**Bench machine for laying rings of glue**

**Who and why**
- Small assembly workshops glue caps, lenses and speaker parts by hand. Rings come out uneven and parts are scrapped.
- They want a bench machine that turns the part under a glue needle. They run it and mend it themselves.

**What it must do**
- Lay anything from a centre dot to a 90 mm ring, on parts up to 110 mm across and 1 kg.
- Turn at 10 to 200 rpm, with 1.4 N m at the part's seat and no more than 0.05 mm runout there.
- Reach glue lines 10 to 120 mm above the seat with the needle upright. The needle also leans up to 20°.
- Set ring size and height to 0.2 mm.
- Raise the needle at least 35 mm for loading.
- Make 3,000 rings a shift, with no drip at the end of a ring.

**Fits and supplies**
- Part nests: 39 mm register, 3 mm dowel, four M4 on a 30 mm circle.
- Luer-lock needles to ISO 80369-7. Glue comes from a separate tank at 2 bar.
- Air through G1/4, up to 7 bar; the machine works at 4 bar.
- 220 V through an IEC 60320 lead, 60 W at most. A foot pedal starts a ring.

**Limits**
- Bench space 360 x 480 mm at every setting, plugs and hoses aside.
- 16 kg at most, so that one person can move it.
- Switching off must stop the glue and lift the needle.
- Dripped glue must stay out of the bearings.

**Repair**
- Wear parts from catalogues, changed with hand tools.
- The glue valve comes off for cleaning in five minutes.

**Business**
- 300 a year, works cost below 700 euros.
- Our shop mills, turns, grinds, laser-cuts, bends, welds and paints. Suppliers offer castings, mouldings, extrusions, gears, circuit boards, plating and anodising.

# The design

**What the brief asks of the structure**

Glue itself pushes with almost nothing. The load that counts is a needle driven into a part. A 10 mm air piston at 0.4 MPa gives 0.4 x 78.5 = 31 N. The upright needle stands 141 mm ahead of the column axis, so the carriage sees 31 x 0.141 = 4.4 N m. With the head leaning 22° and the carriage at the top, the lowest slide sees about 6.6 N m. At the spindle, 1.4 N m and a 10 N part set the load.

**1. The spindle stays put and the needle is adjusted**

Putting the spindle on slides would drag its belt along. A fixed spindle and an adjustable column keep the drive simple. Motors on the setting axes would each add a motor and a driver, for settings changed only with a new part. The cost aim rules them out, so the axes get knobs.

**2. The motor stands beside the spindle**

Under the spindle there is no room for it: the spindle's nut already ends 14 mm below the plate, and a 56 mm motor body would use up the rest of the 70 mm before any coupling. Taller legs would raise the work. The NEMA 23 stepper therefore stands on the plate, shaft down, and drives an HTD 3M belt from 20 to 40 teeth.
- 200 rpm at the spindle is 400 rpm at the motor. 1.4 N m needs 0.7 N m there, from a motor that holds 1.2 N m.
- The motor sits in a 5 mm pocket, which lets its shaft fill about 18 of the pulley's 20 mm.
- Its position is fixed, so a slotted roller block tensions the belt.

**3. A spindle cartridge shielded from glue**

- Belt pull is 1.4 / 0.0191 = 73 N. It acts 18.5 mm below the lower of two 6001 bearings, whose centres are 13 mm apart. The lower bearing carries 73 x 31.5 / 13 = 177 N before belt tension, a light load for its size.
- Inner and outer spacers are equally long, so clamping the inner rings does not preload the balls.
- The seat disc has one hole through its top, which its fixing screw fills. Its skirt overlaps the housing's lip by 1.5 mm.
- Shaft and disc are stainless steel 303, because glue and solvent reach them.
- A switch under the plate sees a flag once a turn.

**4. Three hand slides of one pattern**

Each slide has two ground rods, plain bushes, an M8 screw and a brass nut. The nut is a catalogue insert, 15 mm long, screwed flush into the slider with thread lock; a pressed nut of our own could be neither bought nor changed without a press. Bought micrometer stages would be finer than 0.2 mm demands and cost more.
- One turn moves 1.25 mm. The knob has ten flutes, so one flute is 0.125 mm.
- The horizontal slides have 8 mm rods and 57 mm of travel each. The column has 10 mm rods and 146.5 mm.
- Lifting about 10 N on M8 takes roughly 0.01 N m, and the thread holds itself.
- At the carriage, bush centres are 29 mm apart: 4.4 / 0.029 = 152 N, or 76 N a rod. On a 10 x 15 mm bush that is 0.5 MPa, or 0.6 MPa with the head set furthest to the side on its bar.
- One rod of each pair is located. The other floats 0.2 mm each way until the slider has set its pitch, so a small error of pitch does not make the slide bind.
- A lever locks depth. Set screws lock radius and height.

**5. A head that lifts by air and leans on a clamp**

A motor-driven screw could stop anywhere, but the needle needs only up and down. A bought air slide with 40 mm stroke does that. It gives 26 N upward against less than 7 N of moving weight. The height knob sets the needle gap.

The head hangs on a 10 mm pin in a slit clamp. Dowels stop it at 22° one way and 3° the other. A crash puts 31 x 0.095 = 2.9 N m on the clamp, which is estimated to hold 3 N m. With so little margin it may slip, so the lean must be checked after a crash. Before release the clamp needs a larger screw or a second one, and its hold has to be measured.

The bought valve draws the glue back as it shuts. Nuts set the amount and a panel regulator sets how sharply.

**6. Plate and cabinet**

The base is 290 x 415 x 10 mm aluminium 6061-T6 and weighs about 3.1 kg. In steel it would weigh about 9.1 kg and take the machine to 20 kg. A separate control box would need its own bench space, so a 220 x 120 x 272 mm cabinet stands on the rear of the plate.

**Making 300 a year**

Casting or moulding tools would be spread over too few machines, so nothing has its own mould or press tool.
- **Milled 6061:** plate, slide blocks, column, head plates, air block. Inside corners keep the cutter's radius. Rod bores and nut thread are cut in one set-up.
- **Turned:** legs, knobs and housing in 6061; shaft, disc, spacers and swivel pin in stainless 303; filter union in brass; screws in C45. The shaft's seats are ground together.
- **Laser-cut and bent:** cabinet and covers in 1.2 and 1 mm DC01, painted; chassis in galvanised DX51D; small brackets and flag in plated DC01. Inside bend radius equals thickness.
- **Circuit board:** one FR4 junction board. Each lead fits only one plug.
- **Bought:** motor, driver, 75 W supply, PLC, display, belt drive, bearings, rods, bushes, slide nuts, air slide, glue valve, filter, solenoid valves, fittings, switches, and the puller and tap for service.

**Cables and hoses**

Four 4 mm tubes and two switch leads rise from the head in spiral wrap, loop over the cabinet and run down its left side. Three tubes end at the solenoid valves there; the fourth and the leads go on through the wall. The motor lead runs under the plate. Cover edges have open notches, so covers come off without unplugging anything. Shell, plate, chassis and rear panel are each earthed.

**Assembly**
1. Build the spindle cartridge, fit it from below and add the disc.
2. Fit the pulley with its flag, then switch, motor, belt and roller.
3. Press the bushes into the sliders and screw in the nuts with thread lock. Build the slides and column, run each slider to both ends, then tighten the floating rods.
4. Bolt the pedestal down from below.
5. Join valve, air slide, swivel and cross bar.
6. Equip cabinet and chassis. Fit legs and cabinet, then slide the chassis in from the rear.
7. Hang the head on the carriage with one screw. Connect, test earth and leaks, close the covers.

**Service**

Two M4 screws release the valve with its plate. A short key reaches them through the 36 mm gap behind the valve's cylinder. A groove returns the plate to its place. For the belt, remove the lower cover, slacken the roller and draw off the motor pulley.

An M8 screw with a lock nut turns the slide nuts out. Bearings and bushes are pressed, so a hand-screwed puller with sleeves, and a tap to grip the flanged bushes from inside, come with the machine. The column bushes sit tightest. Their 1 mm wall yields at about 400 MPa, so each presses on its bore with at most 400 x 1 / 6 = 67 MPa and slides at 0.15 x 67 x 3.14 x 12 x 15 = 5.7 kN. Pushing out the two in line takes 11.4 kN, which an M8 puller screw gives with 0.2 x 0.008 x 11,400 = 18 N m on its key.

**Check against the brief**

| Target | Verdict |
|---|---|
| Dot to 90 mm ring | Met: 100 mm at the least favourable lean |
| Parts 110 mm across | Met: the nearest obstacle, the clamp lever swung forward, is about 70 mm from the spindle axis |
| 1 kg, 10 to 200 rpm, 1.4 N m | To be tested at 400 motor rpm |
| Runout 0.05 mm | Not shown: play between disc and shaft allows 0.03, and the positions of the shaft's spigot and the disc's rim 0.03 each, 0.09 in all before the bearings' own runout; these limits must be tightened, or the rim ground on its own spindle, and the runout then tested |
| Glue line at 10 to 120 mm | Met upright: from the seat to 142 mm, or from about 6 mm with the stop collar that is still to be added |
| Lean 20° | Met: 22° |
| Setting to 0.2 mm | To be tested; approach from one side, as the screw has 0.1 mm end play |
| Lift 35 mm | Met: 40 mm upright, 37 mm at full lean |
| 3,000 rings a shift | To be tested: 9.6 s each; one turn at 60 rpm and two 0.8 s strokes take 2.6 s |
| No drip; no glue in bearings | To be tested |
| Nests, needles, air, mains, pedal | Met at the machine's connections: 39 mm rim, 3 mm dowel hole, four M4 on 30 mm, male Luer lock, G1/4, C14 inlet, pedal socket; the pedal itself is a separate item |
| Glue at 2 bar | The valve's spring holds 12 N against 0.2 x (16.6 - 7.1) = 1.9 N from the glue on the seat's area less the stem's; tightness to be tested |
| Air to 7 bar, 60 W | To be tested; the supply can give 75 W, so the draw has to be measured: 29 W at the spindle and 12 W for display, PLC and solenoids leave 19 W for losses |
| Bench space 360 x 480 mm | Met: 326 x 428 mm over all settings |
| 16 kg | To be weighed; 14 kg estimated |
| Safe when switched off | To be tested with air on |
| Catalogue wear parts, hand tools | Met for belt, valve and slide nuts, though the nuts' run on the screws has to be tested; to be tested for bearings and bushes, with the puller and tap that come with the machine |
| Valve off in five minutes | To be tested |
| 700 euros | Not costed; hand slides, bought units and tool-free processes serve it |

**Weak spots**
- Two needs are still missed, and the model doesn't have the parts for them: an emergency stop, and a second spring on the air slide. The puller and tap are loose tools, and aren't in the model either.
- The mains rocker is the only stop. Before release, a latching emergency stop on the cabinet's front must cut the 24 V to the motor driver, both solenoids and the PLC, so that releasing it cannot resume a ring. Its contact must carry the supply's 3.2 A, and room for it and its leads has to be found among the tubes behind the panel.
- If the air fails, a spring shuts the valve but the head can sink. Before release, a second spring, on the air slide, must lift more than the 7 N of moving weight over the whole stroke; its rate and its anchor on the slide have to be worked out, and the lowering stroke, which it weakens, has to be tested.
- At full lean the needle reaches no lower than 37 mm above the seat, or about 48 mm with the stop collar named next.
- Upright, the height knob can wind the needle into the seat. A stop collar 12 mm long on a column rod must end the travel about 6 mm above it; the model has no such collar yet.
- Two slide locks need a key.
- The spindle has neither brake nor encoder.

design.py (build123d, millimetres) builds the pieces and their assembly, and ends with product, the parts list, where each made piece names the folder of its shop programs. Its other words: bodies: what moves as one, the first standing still; joins: how the copies of a body hold; joints: a tree, each at 0 in the pose drawn; stops: copies that meet at the end of a range; couples: gears, screws, belts and cables; springs: their two ends; cables: drawn only; order: each copy with the way it comes from, and how far; show: about six seconds of the product at work; carries: the load of its use; yearly: how many are made in a year; spec: the ratings, loads, sizes and flows of such a product; drives: what moves each axis; tools: tool points with their payload; tolerances: datums, sizes and fits that matter, by piece. Part 1 of 5:

FILE: design.py
"""Bench-top circular glue dispenser: a stepper spindle under a valve that an air slide lowers."""
import math
from typing import NamedTuple

from build123d import *


UP = (0, 0, 1)
DOWN = (0, 0, -1)
LEFT = (-1, 0, 0)
RIGHT = (1, 0, 0)
FRONT = (0, -1, 0)
REAR = (0, 1, 0)
SIDES = (-1, 1)
PITCH = {3: 0.5, 4: 0.7, 5: 0.8, 6: 1, 8: 1.25, 10: 1.5, 12: 1.5}  # 12 is a fine thread
CLEARANCE = {3: 3.4, 4: 4.5, 5: 5.5, 6: 6.6}
CAP_HEAD = {3: (5.5, 2.5), 4: (7, 3), 5: (8.5, 4), 6: (10, 5)}  # ISO 4762: head, key
COUNTERBORE = {3: (6.2, 3.2), 4: (7.5, 4.2), 5: (9.5, 5.2)}
SUNK_HEAD = 2.24  # ISO 10642, times the thread
CLINCH = {3: (4.2, 6.3, 1.5), 4: (5.4, 7.9, 2)}  # hole, body, height
DRILL_POINT = 140
LEAD_IN, RING_EDGE = 0.4, 0.3
EDGE_BREAK = 0.3  # brushed onto the cut edges of sheet that is too large to tumble
FIT_PLAY = 0.02  # off the shaft, in an H7 bore
BEARING_PRESS = 0.005  # k5 under the turning inner rings; the standing outer rings slide into H7


class Holes(NamedTuple):
    """Like holes that are drilled from the face whose normal is way."""
    kind: str
    way: tuple
    at: list
    d: float
    depth: float
    blind: bool = False
    counterbore: tuple = None
    countersink: float = 0
    core_depth: float = 0
    both_ends: bool = False
    stretch: float = 0


def drilled(way, at, d, depth, **more):
    return Holes("drill", way, at, d, depth, **more)


def for_cap_screws(way, at, m, depth, sunk=None):
    return drilled(way, at, CLEARANCE[m], depth, counterbore=(COUNTERBORE[m][0], sunk or COUNTERBORE[m][1]))


def for_sunk_screws(way, at, m, depth):
    return drilled(way, at, CLEARANCE[m], depth, countersink=SUNK_HEAD * m)


def tapped(way, at, m, depth, blind=True, core_depth=0):
    return Holes("tap", way, at, m, depth, blind, core_depth=core_depth or depth + 2 * PITCH[m] * blind)


def reamed(way, at, d, depth, blind=False, both_ends=False):
    return Holes("ream", way, at, d, depth, blind, core_depth=depth + blind, both_ends=both_ends)


def seats(way, at, d, depth, **more):
    return Holes("seat", way, at, d, depth, True, **more)


def rod_seats(way, xs, z, d, depth):
    """The first rod is located. The second lies in a short slot, finds its pitch from the slider, and is then screwed tight."""
    return [seats(way, [(x, 0, z)], d, depth, stretch=stretch) for x, stretch in zip(xs, (0, ROD_FLOAT))]


def polar(radius, angle, centre=(0, 0)):
    return centre[0] + radius * math.cos(math.radians(angle)), centre[1] + radius * math.sin(math.radians(angle))


def beside_wall(corners, wall, share, out):
    """The point at a share of a cover's wall, and so far outside it."""
    a, b = Vector(corners[wall]), Vector(corners[(wall + 1) % len(corners)])
    point = a + (b - a) * share + (b - a).normalized().cross(Vector(UP)) * out
    return point.X, point.Y


# ---------------------------------------------------------------- Plate and legs
PLATE_X = (-290, 0)
PLATE_Y = (-295, 120)
PLATE_T = 10
PLATE_CORNER = 3
LEG_H, PAD_D, PAD_T = 69, 20, 1  # rubber pad
UNDER = LEG_H + PAD_T
TOP = UNDER + PLATE_T
LEG_INSET, REAR_LEG_INSET = 27, 38
LEGS = [(x, y) for x in (PLATE_X[0] + LEG_INSET, PLATE_X[1] - LEG_INSET)
        for y in (PLATE_Y[0] + LEG_INSET, PLATE_Y[1] - REAR_LEG_INSET)]
LEG_OUTLINE = [(16.5, 0), (17, -0.5), (17, -1.5), (12.2, -16, -30), (10, -60), (13.5, -66, -12), (14, -67), (14, -68),
               (13, -LEG_H)]  # r, z, arc radius
LEG_GROOVES, LEG_GROOVE_R, LEG_GROOVE_DEPTH = (-21, -31), 1, 0.4
LEG_THREAD = tapped(UP, [(0, 0, 0)], 6, 13)

# ---------------------------------------------------------------- Spindle and belt drive
SPINDLE = (sum(PLATE_X) / 2, -238)
BEARING_BORE, BEARING_D, BEARING_W = 12, 28, 8  # ball bearing 6001-2RS
SPACER_D, SPACER_L, SPACER_BORE = 16, 5, BEARING_BORE + 0.1
OUTER_SPACER_D, OUTER_SPACER_BORE = BEARING_D - 0.1, 24  # as long as the inner one, so that no ball is preloaded
HOUSING_D = 38
HOUSING_TOP = 14
HOUSING_LIP_D = 33
HOUSING_LIP_TOP = 16.5
HOUSING_FLANGE_D, HOUSING_FLANGE_T, HOUSING_PCD = 54, 5, 46
HOUSING_NOSE_D = 36
HOUSING_BOTTOM = -10
HOUSING_THROAT = 24
HOUSING_FLOOR = -8
HOUSING_RELIEF_D, HOUSING_RELIEF = 28.8, (HOUSING_FLOOR, HOUSING_FLOOR + 1.1)  # clears the bearing's 0.3 corner
BEARING_Z = (HOUSING_FLOOR, HOUSING_FLOOR + BEARING_W + SPACER_L)
CIRCLIP_Z, CIRCLIP_GROOVE_D, CIRCLIP_GROOVE_W = BEARING_Z[1] + BEARING_W, 29.4, 1.3  # DIN 472 28 x 1.2
HOUSING_HOLES = drilled(DOWN, [(*polar(HOUSING_PCD / 2, a), -HOUSING_FLANGE_T) for a in range(75, 360, 90)], CLEARANCE[4],
                        HOUSING_FLANGE_T)
SHAFT_TOP = 21
SHAFT_COLLAR_TOP = 17
SHAFT_SHOULDER = -14.5
SHAFT_BOTTOM = -36
SHAFT_END_D = 10
SHAFT_RELIEF, SHAFT_RELIEF_D, SHAFT_PITCH = (-9, -7), 10.6, 1  # M12 x 1
SHAFT_FLAT, SHAFT_TOP_FLAT, SHAFT_TOP_FLAT_Z = 4, 5.5, (SHAFT_COLLAR_TOP + 0.5, SHAFT_TOP)
DISC_D, DISC_T, DISC_SKIRT = 39, 7, 2
DISC_RECESS_D, DISC_PILOT, DISC_PILOT_DEPTH = 35, 12, 4.3
PILOT_PLAY = 0.005  # H7 on g5: the disc runs true within 0.03
NEST_PCD = 30  # the part's nest centres on the disc's rim, is clocked by a dowel and held by four M4
NEST_THREAD = 4.3  # blind, so that no glue runs through to the bearing
DISC_NEST_HOLES = tapped(UP, [(*polar(NEST_PCD / 2, a), DISC_T) for a in range(45, 360, 90)], 4, NEST_THREAD)
DISC_DOWEL_HOLE = reamed(UP, [(-NEST_PCD / 2, 0, DISC_T)], 3, 3.5, blind=True)
DISC_SET_HOLE = tapped(RIGHT, [(DISC_D / 2, 0, 2.4)], 3, (DISC_D - DISC_PILOT) / 2 + 0.5, blind=False)
DISC_SCREW_HOLE = for_sunk_screws(UP, [(0, 0, DISC_T)], 3, DISC_T - DISC_PILOT_DEPTH)  # draws the disc onto the collar
SHAFT_THREAD = tapped(UP, [(0, 0, SHAFT_TOP)], 3, 8)
DISC_UNDERSIDE = [(DISC_RECESS_D / 2, -DISC_SKIRT), (DISC_RECESS_D / 2, 0), (DISC_PILOT / 2 + LEAD_IN, 0), (DISC_PILOT / 2, LEAD_IN),
                  (DISC_PILOT / 2, DISC_PILOT_DEPTH)]
SHAFT_SEAT_D, SPIGOT_D = BEARING_BORE + BEARING_PRESS, DISC_PILOT - PILOT_PLAY
HOUSING_UPPER = [(HOUSING_LIP_D / 2 - 0.3, HOUSING_LIP_TOP), (HOUSING_LIP_D / 2, HOUSING_LIP_TOP - 0.3),
                 (HOUSING_LIP_D / 2, HOUSING_TOP),
                 (HOUSING_D / 2 - 0.5, HOUSING_TOP), ((HOUSING_D - FIT_PLAY) / 2, HOUSING_TOP - 0.5),
                 ((HOUSING_D - FIT_PLAY) / 2, 0), (HOUSING_FLANGE_D / 2, 0)]
HOUSING_LOWER = [(HOUSING_FLANGE_D / 2, -HOUSING_FLANGE_T), (HOUSING_NOSE_D / 2, -HOUSING_FLANGE_T),
                 (HOUSING_NOSE_D / 2, HOUSING_BOTTOM + 0.5), (HOUSING_NOSE_D / 2 - 0.5, HOUSING_BOTTOM)]
HOUSING_BORE = [(BEARING_D / 2 + 0.5, HOUSING_LIP_TOP), (BEARING_D / 2, HOUSING_LIP_TOP - 0.5),
                (BEARING_D / 2, HOUSING_FLOOR), (HOUSING_THROAT / 2, HOUSING_FLOOR), (HOUSING_THROAT / 2, HOUSING_BOTTOM)]
SHAFT_SPIGOT = [(DISC_PILOT / 2 - 0.5, SHAFT_TOP), (SPIGOT_D / 2, SHAFT_TOP - 0.5), (SPIGOT_D / 2, SHAFT_COLLAR_TOP),
                (SPACER_D / 2, SHAFT_COLLAR_TOP)]
SHAFT_STEPS = [(SPACER_D / 2, CIRCLIP_Z), (SHAFT_SEAT_D / 2, CIRCLIP_Z), (SHAFT_SEAT_D / 2, SHAFT_RELIEF[1]),
               (BEARING_BORE / 2, SHAFT_RELIEF[0]),
               (BEARING_BORE / 2, SHAFT_SHOULDER + 0.7), (BEARING_BORE / 2 - 0.7, SHAFT_SHOULDER),
               ((SHAFT_END_D - FIT_PLAY) / 2, SHAFT_SHOULDER), ((SHAFT_END_D - FIT_PLAY) / 2, SHAFT_BOTTOM + 0.5),
               (SHAFT_END_D / 2 - 0.5, SHAFT_BOTTOM)]
SPINDLE_ANGLE = 125
FLAG_T = 1.2
FLAG_HUB_D = 22
FLAG_REACH = 26
FLAG_W = 10
FLAG_TAB = 7.5
FLAG_PLAY = 0.1
FLAG_FLAT_PLAY = 0.4  # leads the pulley's set screw onto the shaft's flat
FLAG_SCREW_AT = 14  # an M3 holds the flag to the pulley's face
FLAG_THREAD = tapped(DOWN, [(FLAG_SCREW_AT, 0, 0)], 3, 6.5)
SENSOR_GAP = 1.2  # of the home switch's 2 reach, set by its nuts; the housing is 9 from its face
SENSOR_FACE = FLAG_REACH + SENSOR_GAP
SENSOR_D, SENSOR_L, SENSOR_BELOW, SENSOR_NUT_T = 8, 30, 12, 4
SENSOR_BRACKET_AT = 14  # behind the switch's face
SENSOR_BRACKET_W, SENSOR_BRACKET_H, SENSOR_BRACKET_FOOT = 34, 21, 17
SENSOR_BRACKET_SCREWS = [(10.5, side * 11) for side in SIDES]
MOTOR = (-48, -66)
MOTOR_W = 56.4  # NEMA 23
MOTOR_L = 56
MOTOR_PILOT = 38.1
MOTOR_HOLE_PITCH = 47.14
MOTOR_SHAFT_D = 8
MOTOR_FLANGE_T, MOTOR_HOLE_D = 5, 5.1
MOTOR_POCKET, MOTOR_POCKET_DEPTH, MOTOR_POCKET_R = 57.4, 5, 5.5
MOTOR_HOLES = [(i * MOTOR_HOLE_PITCH / 2, j * MOTOR_HOLE_PITCH / 2) for i in SIDES for j in SIDES]
BELT_PITCH = 3  # HTD 3M
BELT_W = 9
BELT_T = 1.2
SPINDLE_TEETH = 40
MOTOR_TEETH = 20
PULLEY_W, PULLEY_HUB_L = 13.5, 6.5
PULLEY_TOP = UNDER + SHAFT_SHOULDER - FLAG_T
ROLLER = (-67, -118)  # bends the belt to its 489 of pitch length; the slots give 487.5 to 491
ROLLER_D = 26
ROLLER_L = 22
ROLLER_ANGLE = -30
IDLER_X = (-9, 31)
IDLER_W = 28
IDLER_T = 10
IDLER_SLOT_AT = 21
IDLER_SLOT_PITCH = 16
IDLER_TRAVEL = 8
IDLER_CORNER = 3
IDLER_THREAD = tapped(DOWN, [(0, 0, -IDLER_T)], 6, IDLER_T, blind=False)

# ---------------------------------------------------------------- Covers
COVER_T, COVER_FLANGE, CORNER_GAP = 1, 12, 0.15
COVER_HOLE, REAR_PANEL_HOLE = 5, 4  # for M4 and M3, with room for the scatter of bends and welds
BELT_COVER = [(-171, -257), (-140, -275), (-70, -234), (-16, -156), (-16, -58), (-72, -28), (-215, -190)]  # rear corners
BELT_COVER_H = 39
BELT_COVER_FLANGES = {1: (0.5,), 3: (0.5,), 5: (0.15, 0.85)}  # wall: its screws, as shares of its length
BELT_COVER_OPENING = {2: 0.47}  # wall: the share of it that stands
SENSOR_LEAD_WALL = (4, 0.8)  # wall and share
SENSOR_LEAD_D, SENSOR_LEAD_BELOW = 8, 6  # a notch in the rim, so that the cover drops away from the lead
MOTOR_COVER = [(-78, -97), (-18, -97), (-18, -23), (-78, -23)]
MOTOR_COVER_H, MOTOR_COVER_FLANGES = 55, {3: (0.4, 0.85)}
MOTOR_COVER_OPENING = {2: 0}  # open at the rear, to slide out from under the regulator's knob
SOLENOID_COVER_X, SOLENOID_COVER_H = (-273, -220), 104
SOLENOID_COVER_Y = (61, 119)  # behind the filter, whose drain and bowl hang free over the plate
SOLENOID_COVER_SCREWS = [(SOLENOID_COVER_X[0] - COVER_FLANGE + 5, y) for y in (75, 107)]
SOLENOID_COVER = [(SOLENOID_COVER_Y[k], z) for k, z in ((0, 2 * COVER_T), (1, 2 * COVER_T), (1, SOLENOID_COVER_H), (0, SOLENOID_COVER_H))]
SOLENOID_COVER_FLANGES = {3: (0.25,)}  # a lip on the cabinet's wall
HOSE_NOTCH = (-228, 85)
HOSE_NOTCH_W = 28
ISLAND_NOTCH = (17, 60)  # wide and high: the island's inlet and exhaust throttles stand out through it
GROMMET_HOLE = 12


def sensor_lead(out, under=UNDER):
    """On the axis of the home switch's notch in the belt cover, so far outside the wall."""
    return Vector(*beside_wall(BELT_COVER, *SENSOR_LEAD_WALL, out), under - SENSOR_LEAD_BELOW)


def cover_screws(corners, flanges):
    return [beside_wall(corners, wall, share, COVER_FLANGE - 5) for wall, shares in flanges.items() for share in shares]


# ---------------------------------------------------------------- Cabinet
SHEET_T = 1.2
CABINET_W = 220
CABINET_D = 120
CABINET_H = 272
BEVEL_W = 24
BEVEL_H = 12
CABINET_FOOT = 18
PANEL_FLANGE = 12
FLANGE_INSET = 5
PANEL_GAP = 0.3
FOOT_NUTS = [(x, y) for x in (-CABINET_W + 11, -11) for y in (22, 66)]
DISPLAY = (-97, 207)  # places on the front are x and height over the plate
DISPLAY_SIZE = (172, 94)
DISPLAY_CUTOUT = (163, 85)  # for an OP320 text display
SWITCH_ROW, SWITCH_PITCH, DIAL_ROW = 127, 40, 69
RUN_BUTTON = (-40, SWITCH_ROW)
TOGGLES = [(RUN_BUTTON[0] - k * SWITCH_PITCH, SWITCH_ROW) for k in (3, 2, 1)]
SPARE_HOLE = (-192, SWITCH_ROW)
GAUGE = (-145, DIAL_ROW)
REGULATOR = (-79, DIAL_ROW)
SUCK_BACK = (-35, DIAL_ROW)
PANEL_PLAY = 0.4  # round the threads of panel parts, for the cut and the paint
PANEL_HOLES = [(at, thread + PANEL_PLAY) for at, thread in
               ((RUN_BUTTON, 12), *[(at, 6) for at in (*TOGGLES, SPARE_HOLE)], (GAUGE, 39), (REGULATOR, 30), (SUCK_BACK, 14))]
INLET, PEDAL_SOCKET = (95, 42.5), (49, 43)  # places on the walls are y and height over the plate
INLET_CUTOUT = (28, 47)  # for a snap-in IEC 60320 C14 inlet
INLET_GRIP, INLET_BARB = 1.5, 1  # the coated wall is 1.34 thick
DRIVER, DRIVER_HOLE_PITCH = (77.5, 134.5), (21, 109)
DRIVER_HOLES = [(DRIVER[0] + i * DRIVER_HOLE_PITCH[0] / 2, DRIVER[1] + j * DRIVER_HOLE_PITCH[1] / 2) for i in SIDES
                for j in SIDES]
KNOCKOUT, KNOCKOUT_D, KNOCKOUT_BRIDGE = (46, 211), 22, 4
KNOCKOUT_SLIT = 1.2  # as wide as the sheet is thick
KNOCKOUT_PILOTS = [((KNOCKOUT[0] + side * 25, KNOCKOUT[1]), 2) for side in SIDES]
RIGHT_WALL_HOLES = [(PEDAL_SOCKET, 16 + PANEL_PLAY), *KNOCKOUT_PILOTS,
                    *[(at, CLEARANCE[3]) for at in (*DRIVER_HOLES, (33, 247), (63, 247))]]
FILTER_OFFSET = 31
FILTER = (42, 208)
FILTER_SHELF = 231
FILTER_NECK = 30
BRACKET_T = 2
BRACKET_W = 48
BRACKET_H = 24
BRACKET_REACH = 50
BRACKET_SCREWS = [(FILTER[0] + side * 18.5, 246) for side in SIDES]
AIR_OUTLET = (76, 244)
LEAD_GROMMET = (98, 93)
TUBE_GROMMET = (73, 78)
HOSE_CLIP = (HOSE_NOTCH[1], 135)
CLIP_D = 16
CLIP_T = 1.6
CLIP_W = 12
CLIP_REACH = 14
CLIP_SCREW = (HOSE_CLIP[0] + CLIP_REACH, HOSE_CLIP[1])
COVER_LIP_SCREW = cover_screws(SOLENOID_COVER, SOLENOID_COVER_FLANGES)[0]
SHELL_EARTH, PLATE_EARTH = (-11, 104), (-50, 104)  # x and y, in the shell's foot and in the plate
REAR_EARTH = (-45, 100)
EARTH_STUD_D, EARTH_WASHER_T, LUG_T = 4, 1.2, 0.8
ISLAND = (sum(SOLENOID_COVER_Y) / 2, 28)
ISLAND_SCREWS = [(ISLAND[0], ISLAND[1] + side * 12) for side in SIDES]
WALL_NUTS = [*ISLAND_SCREWS, CLIP_SCREW, COVER_LIP_SCREW]
LEFT_WALL_HOLES = [(FILTER, 9), (AIR_OUTLET, 16), *[(at, GROMMET_HOLE) for at in (LEAD_GROMMET, TUBE_GROMMET)],
                   *[(at, CLEARANCE[5]) for at in BRACKET_SCREWS], *[(at, CLINCH[4][0]) for at in WALL_NUTS]]
RAIL_L = 180
RAIL_FROM = 72
RAIL_LEG = 12
RAIL_FACE = 16
RAIL_NUT_AT = 10
RAIL_NUTS = (-80, 0, 80)
REAR_SCREWS = [(x, RAIL_FROM + RAIL_L / 2 + z) for x in (-CABINET_W + SHEET_T + RAIL_NUT_AT, -SHEET_T - RAIL_NUT_AT)
               for z in RAIL_NUTS]
VENT = (40, 3)
VENT_PITCH = (50, 8)
VENT_COUNT = (3, 5)
VENT_FIELDS = [(-110, 230), (-140, 60)]
CHASSIS = (-146, 59)  # x, and y of its rear face
CHASSIS_W = 108
CHASSIS_H = 267
CHASSIS_FLANGE = 10
CHASSIS_FOOT = 18
CHASSIS_FOOT_INSET = 3
CHASSIS_SCREWS = [(side * 36, -11) for side in SIDES]
ROOF_RAIL_L, ROOF_RAIL_NUTS = 80, (-30, 30)  # holds the top of the chassis
CHASSIS_TOP_SCREWS = [(x, CABINET_H - SHEET_T - RAIL_NUT_AT) for x in ROOF_RAIL_NUTS]
SUPPLY_AT, SUPPLY_SCREWS = 57, [(side * 27.5, 0) for side in SIDES]  # heights on the chassis
BOARD_AT = 156
BOARD_SIZE = (100, 56)
BOARD_T = 1.6
BOARD_HOLE_D = 3.2
STANDOFF_H = 8
BOARD_HOLES = [(i * 43, j * 23) for i in SIDES for j in SIDES]
BOARD_PLUGS = {"supply": (-4, -19), "driver": (-26, -19), "plc": (0, 20), "panel": (-37, 11), "pedal": (-40.5, 1),
               "home": (-39.5, -9),
               "reeds": (38, 11), "lift": (40.5, 1), "shot": (40.5, -9)}
PLC_AT, PLC_SCREWS = 226, [(side * 43, side * 24) for side in SIDES]
CHASSIS_EARTH = (-40, 118)
AIR_BLOCK_Y, AIR_BLOCK_Z = (-25, 46), (-12, 46)  # about the filter's port
AIR_BLOCK_T = 16
AIR_BRANCH = (AIR_OUTLET[0] - FILTER[0], AIR_OUTLET[1] - FILTER[1])
GALLERY_X = 10
AIR_BLOCK_PORT = seats(LEFT, [(0, 0, 0)], 8, GALLERY_X + 2)
AIR_BLOCK_THREADS = tapped(LEFT, [(0, y - FILTER[0], z - FILTER[1]) for y, z in BRACKET_SCREWS], 5, 11)
AIR_BLOCK_OUTLET = tapped(LEFT, [(0, *AIR_BRANCH)], 8, 7, core_depth=GALLERY_X + 2)
AIR_BLOCK_PLUG = tapped(REAR, [(GALLERY_X, AIR_BLOCK_Y[1], 0)], 6, 8, core_depth=AIR_BLOCK_Y[1])
AIR_BLOCK_BRANCH = tapped(DOWN, [(GALLERY_X - 0.5, AIR_BRANCH[0], AIR_BLOCK_Z[0])], 6, 7,
                          core_depth=AIR_BRANCH[1] - AIR_BLOCK_Z[0] + 2)
AIR_BLOCK_HOLES = [AIR_BLOCK_PORT, AIR_BLOCK_THREADS, AIR_BLOCK_OUTLET, AIR_BLOCK_PLUG, AIR_BLOCK_BRANCH]
FILTER_W = 39
FILTER_PORT_D, FILTER_PORT_PITCH, FILTER_PORT_L = 13.2, 1.337, 11  # G1/4
UNION_THREAD_L, UNION_BORE = 8, 4  # the thread is set in sealant
UNION_NECK_D, UNION_FLATS, UNION_CORNERS, UNION_HEXAGON = 8, 11, 12.5, (3, 11)
UNION_STEM_D, UNION_L = AIR_BLOCK_PORT.d - 0.05, 20.5
UNION_GROOVE_D, UNION_GROOVE = 5.6, (15.5, 17.5)  # squeezes an O-ring 5.5 x 1.5 by a fifth
UNION_STEM = [(UNION_STEM_D / 2 - 0.5, UNION_L), (UNION_STEM_D / 2, UNION_L - 0.5), (UNION_STEM_D / 2, UNION_HEXAGON[1]),
              (UNION_FLATS / 2, UNION_HEXAGON[1]), (UNION_CORNERS / 2, UNION_HEXAGON[1] - 0.5), (UNION_CORNERS / 2, UNION_HEXAGON[0])]
UNION_THREAD = [(FILTER_PORT_D / 2 - 1, -UNION_THREAD_L), (FILTER_PORT_D / 2, 1 - UNION_THREAD_L), (FILTER_PORT_D / 2, 0)]

# ---------------------------------------------------------------- Hand slides
PEDESTAL, COLUMN = (-207, -95), (-186, -105)
SLIDE_W = 50
SLIDE_SPAN = 110
BLOCK_T = 10
BLOCK_H = 20
SLIDE_GAP = 0.5
ROD_D, ROD_PITCH = 8, 34
COLUMN_ROD_D, COLUMN_ROD_PITCH, COLUMN_ROD_L = 10, 35, 198
ROD_SEAT, GUIDE_BUSH_L, COLUMN_BUSH_L = 2, 12, 15
ROD_FLOAT = 0.2  # each way along the pitch
GUIDE_BUSH_PLAY = 0.05  # free; pressing closes the bore by 0.025, which leaves 0.03 on a g6 rod
SCREW_D = 8
SCREW_CLEAR = 8.6
JOURNAL_D = 6
JOURNAL_PLAY = 0.03
TAIL_L = 5
END_PLAY = 0.1  # set with the knob
TAIL_PLAY = 0.6  # takes up the scatter of rods, seats and bushes
JOURNAL_FLAT = 2.5
BUSH_D = 8
BUSH_L = 4
BUSH_FLANGE_D = 11
BUSH_FLANGE_T = 1.5
THRUST_T = 1
NUT_D, NUT_L = 12, 15  # a catalogue insert, M8 inside and M12 x 1.5 outside
KNOB_D = 25
KNOB_L = 18
KNOB_NECK_D = 14
KNOB_NECK_L = 9.5
KNOB_BORE_L = 14
KNOB_EDGE = 1
KNOB_ANGLE = -25
KNOB_FLUTES, KNOB_FLUTE_R, KNOB_FLUTE_DEPTH = 10, 3.5, 0.7
KNOB_FLUTE_CIRCLE = KNOB_D / 2 + KNOB_FLUTE_R - KNOB_FLUTE_DEPTH
KNOB_OUTLINE = [(KNOB_NECK_D / 2 - 0.3, 0), (KNOB_NECK_D / 2, 0.3), (KNOB_NECK_D / 2, KNOB_NECK_L),
                (KNOB_D / 2 - KNOB_EDGE, KNOB_NECK_L),
                (KNOB_D / 2, KNOB_NECK_L + KNOB_EDGE), (KNOB_D / 2, KNOB_L - KNOB_EDGE), (KNOB_D / 2 - KNOB_EDGE, KNOB_L)]
KNOB_BORE = reamed(DOWN, [(0, 0, 0)], JOURNAL_D, KNOB_BORE_L, blind=True)
KNOB_SET_HOLE = tapped(RIGHT, [(KNOB_NECK_D / 2, 0, 4.5)], 4, (KNOB_NECK_D - JOURNAL_D) / 2 + 1, blind=False)
BLOCK_SCREW_PITCH = 17
RODS = [side * ROD_PITCH / 2 for side in SIDES]
COLUMN_RODS = [side * COLUMN_ROD_PITCH / 2 for side in SIDES]
BLOCK_SCREWS = [(side * BLOCK_SCREW_PITCH / 2, end * (SLIDE_SPAN + BLOCK_T) / 2) for end in SIDES for side in SIDES]
BLOCK_ROD_HOLES = for_cap_screws(UP, [(x, 0, BLOCK_T) for x in RODS], 5, BLOCK_T)
BLOCK_THREADS = tapped(FRONT, [(side * BLOCK_SCREW_PITCH / 2, -BLOCK_H / 2, BLOCK_T / 2) for side in SIDES], 4, 9.5)
BUSH_SEAT = seats(DOWN, [(0, 0, 0)], BUSH_D, BUSH_L + 0.2)
TAIL_BLOCK_HOLES = [BLOCK_ROD_HOLES, *rod_seats(DOWN, RODS, 0, ROD_D, ROD_SEAT), BUSH_SEAT, BLOCK_THREADS]
KNOB_BLOCK_HOLES = [BLOCK_ROD_HOLES, *rod_seats(DOWN, RODS[::-1], 0, ROD_D, ROD_SEAT), BUSH_SEAT, BLOCK_THREADS,
                    drilled(UP, [(0, 0, BLOCK_T)], JOURNAL_D + 0.5, BLOCK_T)]
PEDESTAL_W = 84
PEDESTAL_Y = (-SLIDE_SPAN / 2, 40)
PEDESTAL_H = 36
PEDESTAL_FLOOR = 23.5
PEDESTAL_WALL = 9
NOSE_T = 6
STUD_NOTCH_L = 66
STUD_NOTCH_Z = 30
RELIEF_L = 50
RELIEF_W = 6
RELIEF_H = 4
MILL_CORNER = 5.5  # inside corners keep the cutter's radius
PEDESTAL_THREADS = tapped(DOWN, [(side * 28, y, 0) for side in SIDES for y in (-42, 27)], 5, 13)
PEDESTAL_BLOCK_HOLES = for_sunk_screws(DOWN, [(x, y, PEDESTAL_FLOOR - NOSE_T) for x, y in BLOCK_SCREWS], 4, NOSE_T)
DEPTH_AXIS = TOP + PEDESTAL_FLOOR + BLOCK_H / 2
RADIUS_AXIS = DEPTH_AXIS + BLOCK_H
SLIDER_Z = (-BLOCK_H / 2 + SLIDE_GAP, BLOCK_H / 2)
SADDLE_BOSS_W, SADDLE_WING_T = 64, 6.5
WING_Z = SLIDER_Z[1] - SADDLE_WING_T
LEVER_M = 6
CHEEK_X = (45, 53)  # they steady the lever's stud
CHEEK_W = 14
CHEEK_GAP = LEVER_M + 0.2
CHEEK_Z = -1.5
SADDLE_BLOCK_HOLES = for_sunk_screws(DOWN, [(x, y, WING_Z) for y, x in BLOCK_SCREWS], 4, SADDLE_WING_T)
SADDLE_LOCK_HOLE = tapped(RIGHT, [(SADDLE_BOSS_W / 2, 0, 0)], LEVER_M, SADDLE_BOSS_W / 2 - RODS[1] - ROD_D / 2, blind=False)
SADDLE_ROD_BORES = reamed(FRONT, [(x, -SLIDE_W / 2, 0) for x in RODS], ROD_D + 2, SLIDE_W, both_ends=True)
SADDLE_HOLES = [SADDLE_BLOCK_HOLES, SADDLE_LOCK_HOLE, SADDLE_ROD_BORES,
                drilled(FRONT, [(0, -SLIDE_W / 2, 0)], SCREW_CLEAR, SLIDE_W), tapped(FRONT, [(0, -SLIDE_W / 2, 0)], NUT_D, NUT_L + 1)]
UPSTAND_W, UPSTAND_T, UPSTAND_TOP = 32, 8, 38
UPSTAND_HOLES = drilled(REAR, [(side * 9, SLIDE_W / 2 + UPSTAND_T, z) for side in SIDES for z in (17, 31)], CLEARANCE[4],
                        UPSTAND_T)
FOOT_FRONT = -26
FOOT_LOCK_HOLE = tapped(FRONT, [(0, FOOT_FRONT, 0)], 6, RODS[0] - ROD_D / 2 - FOOT_FRONT, blind=False)
FOOT_ROD_BORES = reamed(LEFT, [(-SLIDE_W / 2, y, 0) for y in RODS], ROD_D + 2, SLIDE_W, both_ends=True)
FOOT_HOLES = [UPSTAND_HOLES, FOOT_LOCK_HOLE, FOOT_ROD_BORES,
              drilled(LEFT, [(-SLIDE_W / 2, 0, 0)], SCREW_CLEAR, SLIDE_W), tapped(LEFT, [(-SLIDE_W / 2, 0, 0)], NUT_D, NUT_L + 1),
              *rod_seats(UP, COLUMN_RODS, SLIDER_Z[1], COLUMN_ROD_D, 3),
              seats(UP, [(0, 0, SLIDER_Z[1])], BUSH_D, BUSH_L + 0.2)]
COLUMN_BASE = RADIUS_AXIS + SLIDER_Z[1]
COLUMN_SPAN = 193.5
BACK_T = 12
CAP_T = 12
BACK_SCREWS = [(side * 12, (SLIDE_W - BACK_T) / 2) for side in SIDES]
BACK_FOOT_THREADS = tapped(REAR, [(x, SLIDE_W / 2, z - SLIDER_Z[1]) for x, _, z in UPSTAND_HOLES.at], 4, 7.5)
BACK_TOP_THREADS = tapped(UP, [(x, y, COLUMN_SPAN) for x, y in BACK_SCREWS], 5, 11)
CAP_SCREW_HOLES = for_cap_screws(UP, [(x, y, CAP_T) for x, y in (*BACK_SCREWS, *[(x, 0) for x in COLUMN_RODS])], 5, CAP_T)
CAP_HOLES = [CAP_SCREW_HOLES, drilled(UP, [(0, 0, CAP_T)], JOURNAL_D + 0.5, CAP_T),
             *rod_seats(DOWN, COLUMN_RODS, 0, COLUMN_ROD_D, ROD_SEAT), BUSH_SEAT]
CARRIAGE_Z = 201.5
CARRIAGE_W = 70
CARRIAGE_H = 44
CARRIAGE_Y = (-14, 11)
BAR_GROOVE = 3
BAR_X = (-82.5, 41.5)
BAR_H = 25
BAR_T = 10
BAR_CORNER = 3
BAR_HOLE_PITCH = 15
BAR_PLAY = 0.1
BAR_REAR = CARRIAGE_Y[0] + BAR_GROOVE
BAR_HOLES = drilled(FRONT, [(BAR_X[0] + k * BAR_HOLE_PITCH, -BAR_T, 0) for k in range(1, 6)], 6, BAR_T, counterbore=(11, 5.5))
CARRIAGE_LOCK_HOLE = tapped(LEFT, [(-CARRIAGE_W / 2, 0, 0)], 5, CARRIAGE_W / 2 - COLUMN_RODS[1] - COLUMN_ROD_D / 2, blind=False)
CARRIAGE_ROD_BORES = reamed(DOWN, [(x, 0, -CARRIAGE_H / 2) for x in COLUMN_RODS], COLUMN_ROD_D + 2, CARRIAGE_H, both_ends=True)
CARRIAGE_HOLES = [CARRIAGE_ROD_BORES, drilled(DOWN, [(0, 0, -CARRIAGE_H / 2)], SCREW_CLEAR, CARRIAGE_H),
                  tapped(DOWN, [(0, 0, -CARRIAGE_H / 2)], NUT_D, NUT_L + 1),
                  tapped(FRONT, [(BAR_HOLES.at[-1][0], BAR_REAR, 0)], 5, 9), CARRIAGE_LOCK_HOLE]

# ---------------------------------------------------------------- Head, about the swivel pin
SWIVEL_X, TILT = 24, -10
TILT_LIMITS = (-22, 3)
SWIVEL_W = 10
SWIVEL_Y = (-15, 26.5)  # at full tilt the air slide's throttle passes ahead of the column's cap
SWIVEL_SEAT, SWIVEL_SEAT_W = 1.5, SWIVEL_W + BAR_PLAY  # a groove in the cross bar keeps the head upright
SWIVEL_H = 24
SWIVEL_SLIT = 1
SWIVEL_SCREW_Y = -10
PIN_HEAD_D, PIN_HEAD_L = 13, 10
PIN_D = 10
PIN_L = 19.5
PIN_SHOULDER = SWIVEL_W + 0.1
PIN_SEAT_D, PIN_PRESS = 8, 0.03  # H7 on s6 in the cylinder plate
CROSS_PIN_D, CROSS_PIN_L = 3, 20  # its hole is reamed through plate and pin together after pressing
DOWEL_D, DOWEL_L = 5, 14
PIN_OUTLINE = [(PIN_SEAT_D / 2 - 0.3, PIN_L), ((PIN_SEAT_D + PIN_PRESS) / 2, PIN_L - 0.8), ((PIN_SEAT_D + PIN_PRESS) / 2, PIN_SHOULDER),
               ((PIN_D - FIT_PLAY) / 2, PIN_SHOULDER), ((PIN_D - FIT_PLAY) / 2, 0), (PIN_HEAD_D / 2, 0),
               (PIN_HEAD_D / 2, 0.5 - PIN_HEAD_L), (PIN_HEAD_D / 2 - 0.5, -PIN_HEAD_L)]
BAR_SWIVEL_HOLE = for_cap_screws(REAR, [(SWIVEL_X, 0, 0)], 5, BAR_T, sunk=5.5)
CYLINDER_PLATE_T, CYLINDER_PLATE_REAR, CYLINDER_PLATE_NOSE = 10, 8, -14
CYLINDER_PLATE_FILLET = 10
CYLINDER_PLATE_X = PIN_SHOULDER - SWIVEL_W / 2
CYLINDER_PLATE = [(CYLINDER_PLATE_REAR, -12), (CYLINDER_PLATE_REAR, 93), (-28, 93), (-28, 30), (CYLINDER_PLATE_NOSE, 12),
                  (CYLINDER_PLATE_NOSE, -12)]  # y, z
STOP_DOWELS = [polar(z, angle + 90, polar(CYLINDER_PLATE_REAR + DOWEL_D / 2, angle)) for z, angle in zip((12, -8), TILT_LIMITS)]
SWIVEL_CLAMP_HOLE = for_cap_screws(UP, [(0, SWIVEL_SCREW_Y, SWIVEL_H / 2)], 4, SWIVEL_H / 2)
SWIVEL_THREADS = [tapped(DOWN, [(0, SWIVEL_SCREW_Y, -SWIVEL_H / 2)], 4, SWIVEL_H / 2, blind=False),
                  tapped(REAR, [(0, SWIVEL_Y[1], 0)], 5, 10.5)]
SWIVEL_BORE = reamed(RIGHT, [(SWIVEL_W / 2, 0, 0)], PIN_D, SWIVEL_W, both_ends=True)
SWIVEL_HOLES = [SWIVEL_BORE, reamed(RIGHT, [(SWIVEL_W / 2, y, z) for y, z in STOP_DOWELS], DOWEL_D - FIT_PLAY, SWIVEL_W),
                SWIVEL_CLAMP_HOLE, *SWIVEL_THREADS]
CYLINDER_SCREWS = [(-21, z) for z in (50, 84)]  # the MXH10's side threads, M5
CYLINDER_PLATE_SCREWS = for_cap_screws(LEFT, [(0, y, z) for y, z in CYLINDER_SCREWS], 5, CYLINDER_PLATE_T)
PLATE_CROSS_HOLE = drilled(FRONT, [(CYLINDER_PLATE_T / 2, CYLINDER_PLATE_NOSE, 0)], CROSS_PIN_D,
                           CYLINDER_PLATE_REAR - CYLINDER_PLATE_NOSE)
PIN_CROSS_HOLE = drilled(RIGHT, [(PIN_D / 2, 0, PIN_SHOULDER + CYLINDER_PLATE_T / 2)], CROSS_PIN_D, PIN_D)
CYLINDER_PLATE_HOLES = [CYLINDER_PLATE_SCREWS, reamed(LEFT, [(0, 0, 0)], PIN_SEAT_D, CYLINDER_PLATE_T), PLATE_CROSS_HOLE]
CYLINDER_W, CYLINDER_Y, CYLINDER_Z = 20, (-28, 7), (39.5, 110.5)
CYLINDER_BORE, CYLINDER_AXIS, LIFT = 10, -5, 40
CYLINDER_PORTS, CYLINDER_GROOVES, PISTON_Z = [(-24, 100), (3, 100)], (-12, -3), 43
RAIL_H = 3  # of the air slide's guide
REED_WINDOW_W = 14  # the reed switches are seen and set through the cylinder plate
REED_WINDOW = [(sum(CYLINDER_GROOVES) / 2, z) for z in (PISTON_Z, 81)]
TABLE_W = 19
TABLE_FACE = -38
TABLE_Z = (-16.5, 71.5)
TABLE_HOLE_PITCH = 11
TABLE_ROWS = (40.5, 52, 64)
TABLE_PLATE_W = 44
TABLE_PLATE_T = 8
TABLE_PLATE_Z = (-14, 47.5)
TABLE_PLATE_BEVEL = 6
TABLE_GROOVE = 1
HOLDER_Z, HOLDER_STEPS = (-15, 24), [(39, 9), (44, 19), (19, 32)]  # width, and where it ends ahead of the table plate
HOLDER_DEPTH = HOLDER_STEPS[-1][1]
HOLDER_SCREWS, VALVE_SCREWS = [(side * 16, z) for z in (-9, 17) for side in SIDES], (1, 17)
TABLE_PLATE_FRONT_HOLES = for_cap_screws(FRONT, [(side * TABLE_HOLE_PITCH / 2, -TABLE_PLATE_T, TABLE_ROWS[0]) for side in SIDES],
                                         4, TABLE_PLATE_T, sunk=4)  # the MXH10's table threads, M4
TABLE_PLATE_ACCESS = drilled(FRONT, [(0, -TABLE_PLATE_T, z) for z in VALVE_SCREWS], COUNTERBORE[4][0], TABLE_PLATE_T)  # passes the valve's screws
TABLE_PLATE_REAR_HOLES = for_cap_screws(REAR, [(x, TABLE_GROOVE, z) for x, z in HOLDER_SCREWS], 3, TABLE_PLATE_T + TABLE_GROOVE)
HOLDER_VALVE_HOLES = for_cap_screws(REAR, [(0, 0, z) for z in VALVE_SCREWS], 4, HOLDER_DEPTH, sunk=18)
HOLDER_HOLES = [HOLDER_VALVE_HOLES,
                tapped(REAR, [(x, 0, z) for x, z in HOLDER_SCREWS[:2]], 3, 7.5, core_depth=HOLDER_STEPS[1][1] + 1),
                tapped(REAR, [(x, 0, z) for x, z in HOLDER_SCREWS[2:]], 3, 7.5)]
VALVE_OFFSET = 17
VALVE_TOP = 77.5
VALVE_AIR_PORT = 49
VALVE_GLUE_PORT = -18
VALVE_TIP = -77
VALVE_LUGS = ((31, 37), (-8.5, -2.5))
LUER_D, LUER_TAPER, LUER_L, LUER_END = 4, 0.06, 8, -64.5  # ISO 80369-7 male Luer lock
LUER_MOUTH_D, LUER_SOCKET_L, LUER_SEATING = 4.3, 7.5, 0.04  # the tip's socket, and how tight the thread draws it
LUER_THREAD_D, LUER_COLLAR_END = 7.8, LUER_END + 2.1
LUER_HUB_D, LUER_LUG_W, LUER_LUG_T = 6, 3.5, 1  # the tip's two lugs run in that thread
LUER_MOUTH = LUER_END + (LUER_MOUTH_D + LUER_SEATING - LUER_D) / LUER_TAPER
SHOT = 1.5  # the stroke, and with it the volume drawn back, is set by the nuts in the open frame
VALVE_SPRING = (46, 60)  # its seats; 20 long when free, it shuts the valve with 12 N

# ---------------------------------------------------------------- Bought units
LEVER_STUD_L = 42
TUBE_D, SUPPLY_TUBE_D, SOCKET_DEPTH = 4, 6, 9
FITTING_L = 13.5
FITTING_FLATS = 11.5
THROTTLE_AXIS = 6
THROTTLE_L = 18
ELBOW_L = 15
ELBOW_AXIS = 5
WALL_ELBOW_AXIS = 12
STUD_FLATS, STUD_H, STUD_NECK_TOP = 12, 5, 8.5  # of a swivel elbow
STUD_NECK = [(0, STUD_H), (3.3, STUD_H), (3.3, 7), (3.7, 7), (3.2, STUD_NECK_TOP), (0, STUD_NECK_TOP)]  # with the barb that keeps the body on
SEAL_CORD, SEAL_GROOVE_W, SEAL_GROOVE_DEPTH = 1, 1.2, 0.8  # the O-ring under a fitting's hexagon
GAUGE_WINDOW = 37
REGULATOR_PORT_Z, REGULATOR_PORT_REACH, GAUGE_PORT_Z = -28, 32, -36
SUCK_BACK_REACH = 20
ISLAND_L = 50
ISLAND_STATIONS = (-14, 14)
ISLAND_PORTS = [(ISLAND[0] - TUBE_GROMMET[0] - 8.5 * k, 13.5) for k in range(4)]
ISLAND_PORT_TOP = 32
ISLAND_INLET = (38, 13, 10)
SOLENOID_GLAND = (0, 56, 13)
DISPLAY_DEPTH = 30
DISPLAY_CLAMP_AT = 72
SCREEN = (-12.5, 7.5)
SCREEN_SIZE = (98, 35)
KEYS = [*[((60 + 12 * i, 23 - 11 * j), (9.5, 9.5)) for i in (-1, 0, 1) for j in range(4)],
        *[((x, -28), (12, 12)) for x in (-72, -57.5, 28.5, 44.5)],
        *[(at, (17, 9.5)) for at in ((-39, -28), (10, -28), (-14.5, -21), (-14.5, -35))], ((65.5, -28), (20, 12))]
INLET_DEPTH, INLET_TAGS = 28, {"live": -14, "neutral": 0, "earth": 14}
DRIVER_SIZE, DRIVER_PLUGS = (34, 118, 75), {"motor": (-1, 47), "power": (-1, 66), "signal": (1, 62)}
SUPPLY_SIZE, SUPPLY_TERMINALS = (99, 97, 30), {"live": -40, "neutral": -30, "earth": -20, "output": -4}
PLC_SIZE, PLC_PLUGS = (76, 60, 36), {"pulse": 12, "serial": -12}

# ---------------------------------------------------------------- Holes of the base plate, about its top face
BLIND_DEPTH = 6.3
MOTOR_LEAD_HOLE = (MOTOR[0], -31)
MOTOR_LEAD_D = 9.5
CABINET_LEAD_HOLE = (-48, 42)
CABINET_LEAD_D = 16  # its grommet passes the home switch's plug
TANK_PORT = (-118, 28)  # regulated air for the glue tank leaves under the plate
SENSOR_SCREWS = [polar(y, SPINDLE_ANGLE + 90, polar(SENSOR_FACE + SENSOR_BRACKET_AT + x, SPINDLE_ANGLE, SPINDLE))
                 for x, y in SENSOR_BRACKET_SCREWS]
IDLER_SCREWS = [polar(side * IDLER_SLOT_PITCH / 2, ROLLER_ANGLE + 90, polar(IDLER_SLOT_AT, ROLLER_ANGLE, ROLLER))
                for side in SIDES]
BELT_COVER_SCREWS = cover_screws(BELT_COVER, BELT_COVER_FLANGES)
TOP_COVER_SCREWS = cover_screws(MOTOR_COVER, MOTOR_COVER_FLANGES) + SOLENOID_COVER_SCREWS
CHASSIS_FEET = [(CHASSIS[0] + x, CHASSIS[1] + y) for x, y in CHASSIS_SCREWS]
PLATE_LEG_HOLES = for_sunk_screws(UP, [(x, y, 0) for x, y in LEGS], 6, PLATE_T)
PLATE_MOTOR_HOLES = tapped(DOWN, [(MOTOR[0] + x, MOTOR[1] + y, -PLATE_T) for x, y in MOTOR_HOLES], 4,
                           PLATE_T - MOTOR_POCKET_DEPTH, blind=False)
PLATE_PEDESTAL_HOLES = for_cap_screws(DOWN, [(PEDESTAL[0] + x, PEDESTAL[1] + y, -PLATE_T) for x, y, _ in PEDESTAL_THREADS.at], 5,
                                      PLATE_T)
PLATE_CABINET_HOLES = for_cap_screws(DOWN, [(x, y, -PLATE_T) for x, y in FOOT_NUTS + CHASSIS_FEET], 4, PLATE_T)
PLATE_TANK_PORT = tapped(UP, [(*TANK_PORT, 0)], 8, PLATE_T, blind=False)  # one thread for both elbows
PLATE_EDGE_HOLES = tapped(RIGHT, [(PLATE_X[1], y, -PLATE_T / 2) for y in (-38.5, -3.5)], 4, 8)
PLATE_BORES = [reamed(DOWN, [(*SPINDLE, -PLATE_T)], HOUSING_D, PLATE_T),
               reamed(DOWN, [(*MOTOR, -PLATE_T)], MOTOR_PILOT, PLATE_T - MOTOR_POCKET_DEPTH)]

PLATE_HOLES = [PLATE_LEG_HOLES, PLATE_MOTOR_HOLES, PLATE_PEDESTAL_HOLES, PLATE_CABINET_HOLES,
               drilled(DOWN, [(*MOTOR_LEAD_HOLE, -PLATE_T)], MOTOR_LEAD_D, PLATE_T),
               drilled(DOWN, [(*CABINET_LEAD_HOLE, -PLATE_T)], CABINET_LEAD_D, PLATE_T),
               tapped(DOWN, [(x, y, -PLATE_T)
                             for x, y in (*[(SPINDLE[0] + x, SPINDLE[1] + y) for x, y, _ in HOUSING_HOLES.at], *IDLER_SCREWS,
                                          *BELT_COVER_SCREWS, *SENSOR_SCREWS)], 4, BLIND_DEPTH),
               tapped(UP, [(x, y, 0) for x, y in (*TOP_COVER_SCREWS, PLATE_EARTH)], 4, BLIND_DEPTH)]


# ================================================================ Features
STANDING, HANGING = (Align.CENTER, Align.CENTER, Align.MIN), (Align.CENTER, Align.CENTER, Align.MAX)
CUT = Mode.SUBTRACT


def across(width):
    return -width / 2, width / 2


def block(xs, ys, zs, mode=Mode.ADD):
    with Locations((min(xs), min(ys), min(zs))):
        Box(abs(xs[1] - xs[0]), abs(ys[1] - ys[0]), abs(zs[1] - zs[0]), align=Align.MIN, mode=mode)


def peg(d, length, at=(0, 0, 0), way=UP, mode=Mode.ADD):
    with Locations(Plane(at, z_dir=way)):
        Cylinder(d / 2, length, align=STANDING, mode=mode)


def disc(d, zs, mode=Mode.ADD):
    peg(d, max(zs) - min(zs), (0, 0, min(zs)), mode=mode)


def hexagon(flats, zs, mode=Mode.ADD):
    with BuildSketch(Plane.XY.offset(zs[0])) as section:
        RegularPolygon(flats / 2, 6, major_radius=False)
    extrude(section.sketch, zs[1] - zs[0], mode=mode)


def outline(points, plane=Plane.XY):
    """A face inside the points; a third number is the radius of the arc that ends there."""
    with BuildSketch() as face:
        with BuildLine():
            for a, b in zip(points, [*points[1:], points[0]]):
                RadiusArc(a[:2], b[:2], b[2]) if len(b) > 2 else Line(a[:2], b[:2])
        make_face()
    return plane * face.sketch


def turned(points, mode=Mode.ADD):
    revolve(outline(points, Plane.XZ), Axis.Z, mode=mode)


def ring_section(inner, outer, zs, edge=RING_EDGE):
    """Half section of a ring with broken edges."""
    (a, b), (low, high) = (inner / 2, outer / 2), zs
    return [(a, high - edge), (a + edge, high), (b - edge, high), (b, high - edge), (b, low + edge), (b - edge, low),
            (a + edge, low), (a, low + edge)]


def drill(*tables):
    for holes in tables:
        r = holes.d / 2
        core = r - {"tap": PITCH.get(holes.d, 0) / 2, "ream": 0.1}.get(holes.kind, 0)
        mouth = holes.countersink / 2 or (r + LEAD_IN if holes.kind in ("seat", "ream") else 0)
        if holes.counterbore:
            wide, sunk = holes.counterbore[0] / 2, holes.counterbore[1]
            section = [(0, 0), (wide + LEAD_IN, 0), (wide, -LEAD_IN), (wide, -sunk), (r, -sunk)]
        else:
            section = [(0, 0), (mouth, 0), (r, r - mouth)] if mouth else [(0, 0), (r, 0)]
        section += [(r, LEAD_IN - holes.depth), (mouth, -holes.depth)] if holes.both_ends else [(r, -holes.depth)]
        if holes.blind and holes.kind != "seat":
            point = core / math.tan(math.radians(DRILL_POINT / 2))
            section += [(core, -holes.depth), (core, -holes.core_depth), (0, -holes.core_depth - point)]
        else:
            section.append((0, -holes.depth))
        if holes.stretch:
            section = [(0, 0), (mouth, 0), (r - LEAD_IN, -2 * LEAD_IN), (0, -2 * LEAD_IN)]
            with BuildSketch(*[Plane(at, RIGHT, holes.way) for at in holes.at]) as slots:
                SlotCenterToCenter(2 * holes.stretch, holes.d)
            extrude(slots.sketch, -holes.depth, mode=CUT)
        tool = Solid.revolve(outline(section, Plane.XZ).face(), 360, Axis.Z)
        with Locations(*[Plane(at, z_dir=holes.way) for at in holes.at]):
            add(tool, mode=CUT)


def pierce(plane, holes, depth):
    """Round holes in sheet, each (place, diameter)."""
    with BuildSketch() as circles:
        for at, d in holes:
            with Locations(at):
                Circle(d / 2)
    extrude(plane * circles.sketch, depth, both=True, mode=CUT)


def bent_strip(points, t, plane):
    """Section of sheet along its middle line, bent to an inside radius of one thickness."""
    with BuildSketch() as section:
        with BuildLine():
            FilletPolyline(*points, radius=1.5 * t)
        trace(line_width=t)
    return plane * section.sketch


def flange(start, end, out, rise, t, height, lip=0):
    """Bends a flange up from the sheet's edge, start to end on its outer face; a lip turns outward at its top."""
    start, end, out, rise = Vector(start), Vector(end), Vector(out), Vector(rise)
    path = [(-t, t / 2), (1.5 * t, t / 2),
            *([(1.5 * t, height - t / 2), (2 * t + lip, height - t / 2)] if lip else [(1.5 * t, height)])]
    extrude(bent_strip(path, t, Plane(start, out, out.cross(rise))), (end - start).length, dir=(end - start).normalized())


def cut_edges(sheet, t):
    """Where the sheet's skins meet its cut faces, but for round holes and the small steps at bends."""
    cuts = [face for face in sheet.faces() if face.area < t * face.outer_wire().length / 2]
    on_skins = {edge for face in sheet.faces() if face not in cuts for edge in face.edges()}
    return ShapeList(edge for face in cuts for edge in face.edges() if edge in on_skins and not edge.is_closed and edge.length > 4 * t)


def inset(corners, margins):
    """A convex outline with each side moved in by its margin."""
    points = [Vector(c) for c in corners]
    normals = [Vector(UP).cross(b - a).normalized() for a, b in zip(points, [*points[1:], points[0]])]
    moved = []
    for k, point in enumerate(points):
        (m, p), (n, q) = (normals[k - 1], margins[k - 1]), (normals[k], margins[k])
        moved.append(point + Vector(p * n.Y - q * m.Y, q * m.X - p * n.X) / m.cross(n).Z)
    return moved


def tray(corners, height, rise, flanges, standing=None):
    """A cover folded from one blank: its outer face on z = 0, walls toward rise, corners butted."""
    t, count, up = COVER_T, len(corners), Vector(rise)
    shares = [(standing or {}).get(k, 1) for k in range(count)]
    floor = inset(corners, [2 * t * bool(share) for share in shares])
    inner = inset(corners, [t * bool(share) for share in shares])
    extrude(outline([(p.X, p.Y) for p in floor]), t, dir=up)
    for k in (k for k in range(count) if shares[k]):
        a, b = floor[k], floor[(k + 1) % count]
        along = (b - a).normalized()
        out, length = along.cross(Vector(UP)), (b - a).length * shares[k]
        flange(a + along * t, a + along * (length - t), out, up, t, height, COVER_FLANGE * (k in flanges))
        first = (inner[k] - a).dot(along) + CORNER_GAP
        last = (inner[(k + 1) % count] - a).dot(along) - CORNER_GAP if shares[k] == 1 else length - t
        top = height - 2 * t * (k in flanges)
        wall = [(first, 2 * t), (last, 2 * t), (last, top), (first, top)]
        extrude(outline(wall, Plane(a + out * t, along, along.cross(up))), t, dir=out)
        if shares[k] < 1:
            peg(2 * t, t, a + along * length, up, CUT)  # relief where the wall ends
    if flanges:
        pierce(Plane.XY.offset(up.Z * height), [(at, COVER_HOLE) for at in cover_screws(corners, flanges)], t)


def open_notch(plane, width, depth):
    """A round-ended notch in sheet, from the plane's origin out along its x."""
    with BuildSketch() as notch, Locations((width / 2, 0)):
        SlotCenterToCenter(width, width)
    extrude(plane * notch.sketch, depth, both=True, mode=CUT)


def cabinet_outline(margin):
    corners = [(-CABINET_W, 0), (0, 0), (0, CABINET_H - BEVEL_H), (-BEVEL_W, CABINET_H), (BEVEL_W - CABINET_W, CABINET_H),
               (-CABINET_W, CABINET_H - BEVEL_H)]
    return [(p.X, p.Y) for p in inset(corners, margin if isinstance(margin, list) else [margin] * len(corners))]


# ================================================================ Made pieces: base and spindle
def make_base_plate():
    with BuildPart() as plate:
        block(PLATE_X, PLATE_Y, (-PLATE_T, 0))
        fillet(plate.edges().filter_by(Axis.Z).group_by(Axis.Y)[0], PLATE_CORNER)
        with BuildSketch(), Locations(MOTOR):
            RectangleRounded(MOTOR_POCKET, MOTOR_POCKET, MOTOR_POCKET_R)
        extrude(amount=-MOTOR_POCKET_DEPTH, mode=CUT)
        drill(*PLATE_BORES, *PLATE_HOLES, PLATE_EDGE_HOLES, PLATE_TANK_PORT)
    return plate.part


def leg_groove_centre(z):
    (r0, z0), (r1, z1) = LEG_OUTLINE[3][:2], LEG_OUTLINE[4]
    return r0 + (r1 - r0) * (z - z0) / (z1 - z0) + LEG_GROOVE_R - LEG_GROOVE_DEPTH


def make_leg():
    with BuildPart() as leg:
        turned([(0, 0), *LEG_OUTLINE, (0, -LEG_H)])
        for z in LEG_GROOVES:
            with Locations((0, 0, z)):
                Torus(leg_groove_centre(z), LEG_GROOVE_R, mode=CUT)
        drill(LEG_THREAD)
    return leg.part


def make_spindle_housing():
    with BuildPart() as housing:
        turned([*HOUSING_UPPER, *HOUSING_LOWER, *reversed(HOUSING_BORE)])
        disc(CIRCLIP_GROOVE_D, (CIRCLIP_Z, CIRCLIP_Z + CIRCLIP_GROOVE_W), CUT)
        disc(HOUSING_RELIEF_D, HOUSING_RELIEF, CUT)
        drill(HOUSING_HOLES)
    return housing.part


def make_spindle_shaft():
    with BuildPart() as shaft:
        turned([(0, SHAFT_TOP), *SHAFT_SPIGOT, *SHAFT_STEPS, (0, SHAFT_BOTTOM)])
        turned([(r / 2, z) for r, z in zip((SHAFT_RELIEF_D, SPACER_D, SPACER_D, SHAFT_RELIEF_D), sorted(SHAFT_RELIEF * 2))], CUT)
        block((SHAFT_FLAT, SPACER_D), across(SPACER_D), (SHAFT_BOTTOM, SHAFT_SHOULDER), CUT)
        block((SHAFT_TOP_FLAT, SPACER_D), across(SPACER_D), SHAFT_TOP_FLAT_Z, CUT)
        drill(SHAFT_THREAD)
    return shaft.part


def make_bearing_spacer():
    with BuildPart() as spacer:
        turned(ring_section(SPACER_BORE, SPACER_D, (0, SPACER_L)))
    return spacer.part


def make_outer_spacer():
    with BuildPart() as spacer:
        turned(ring_section(OUTER_SPACER_BORE, OUTER_SPACER_D, (0, SPACER_L)))
    return spacer.part
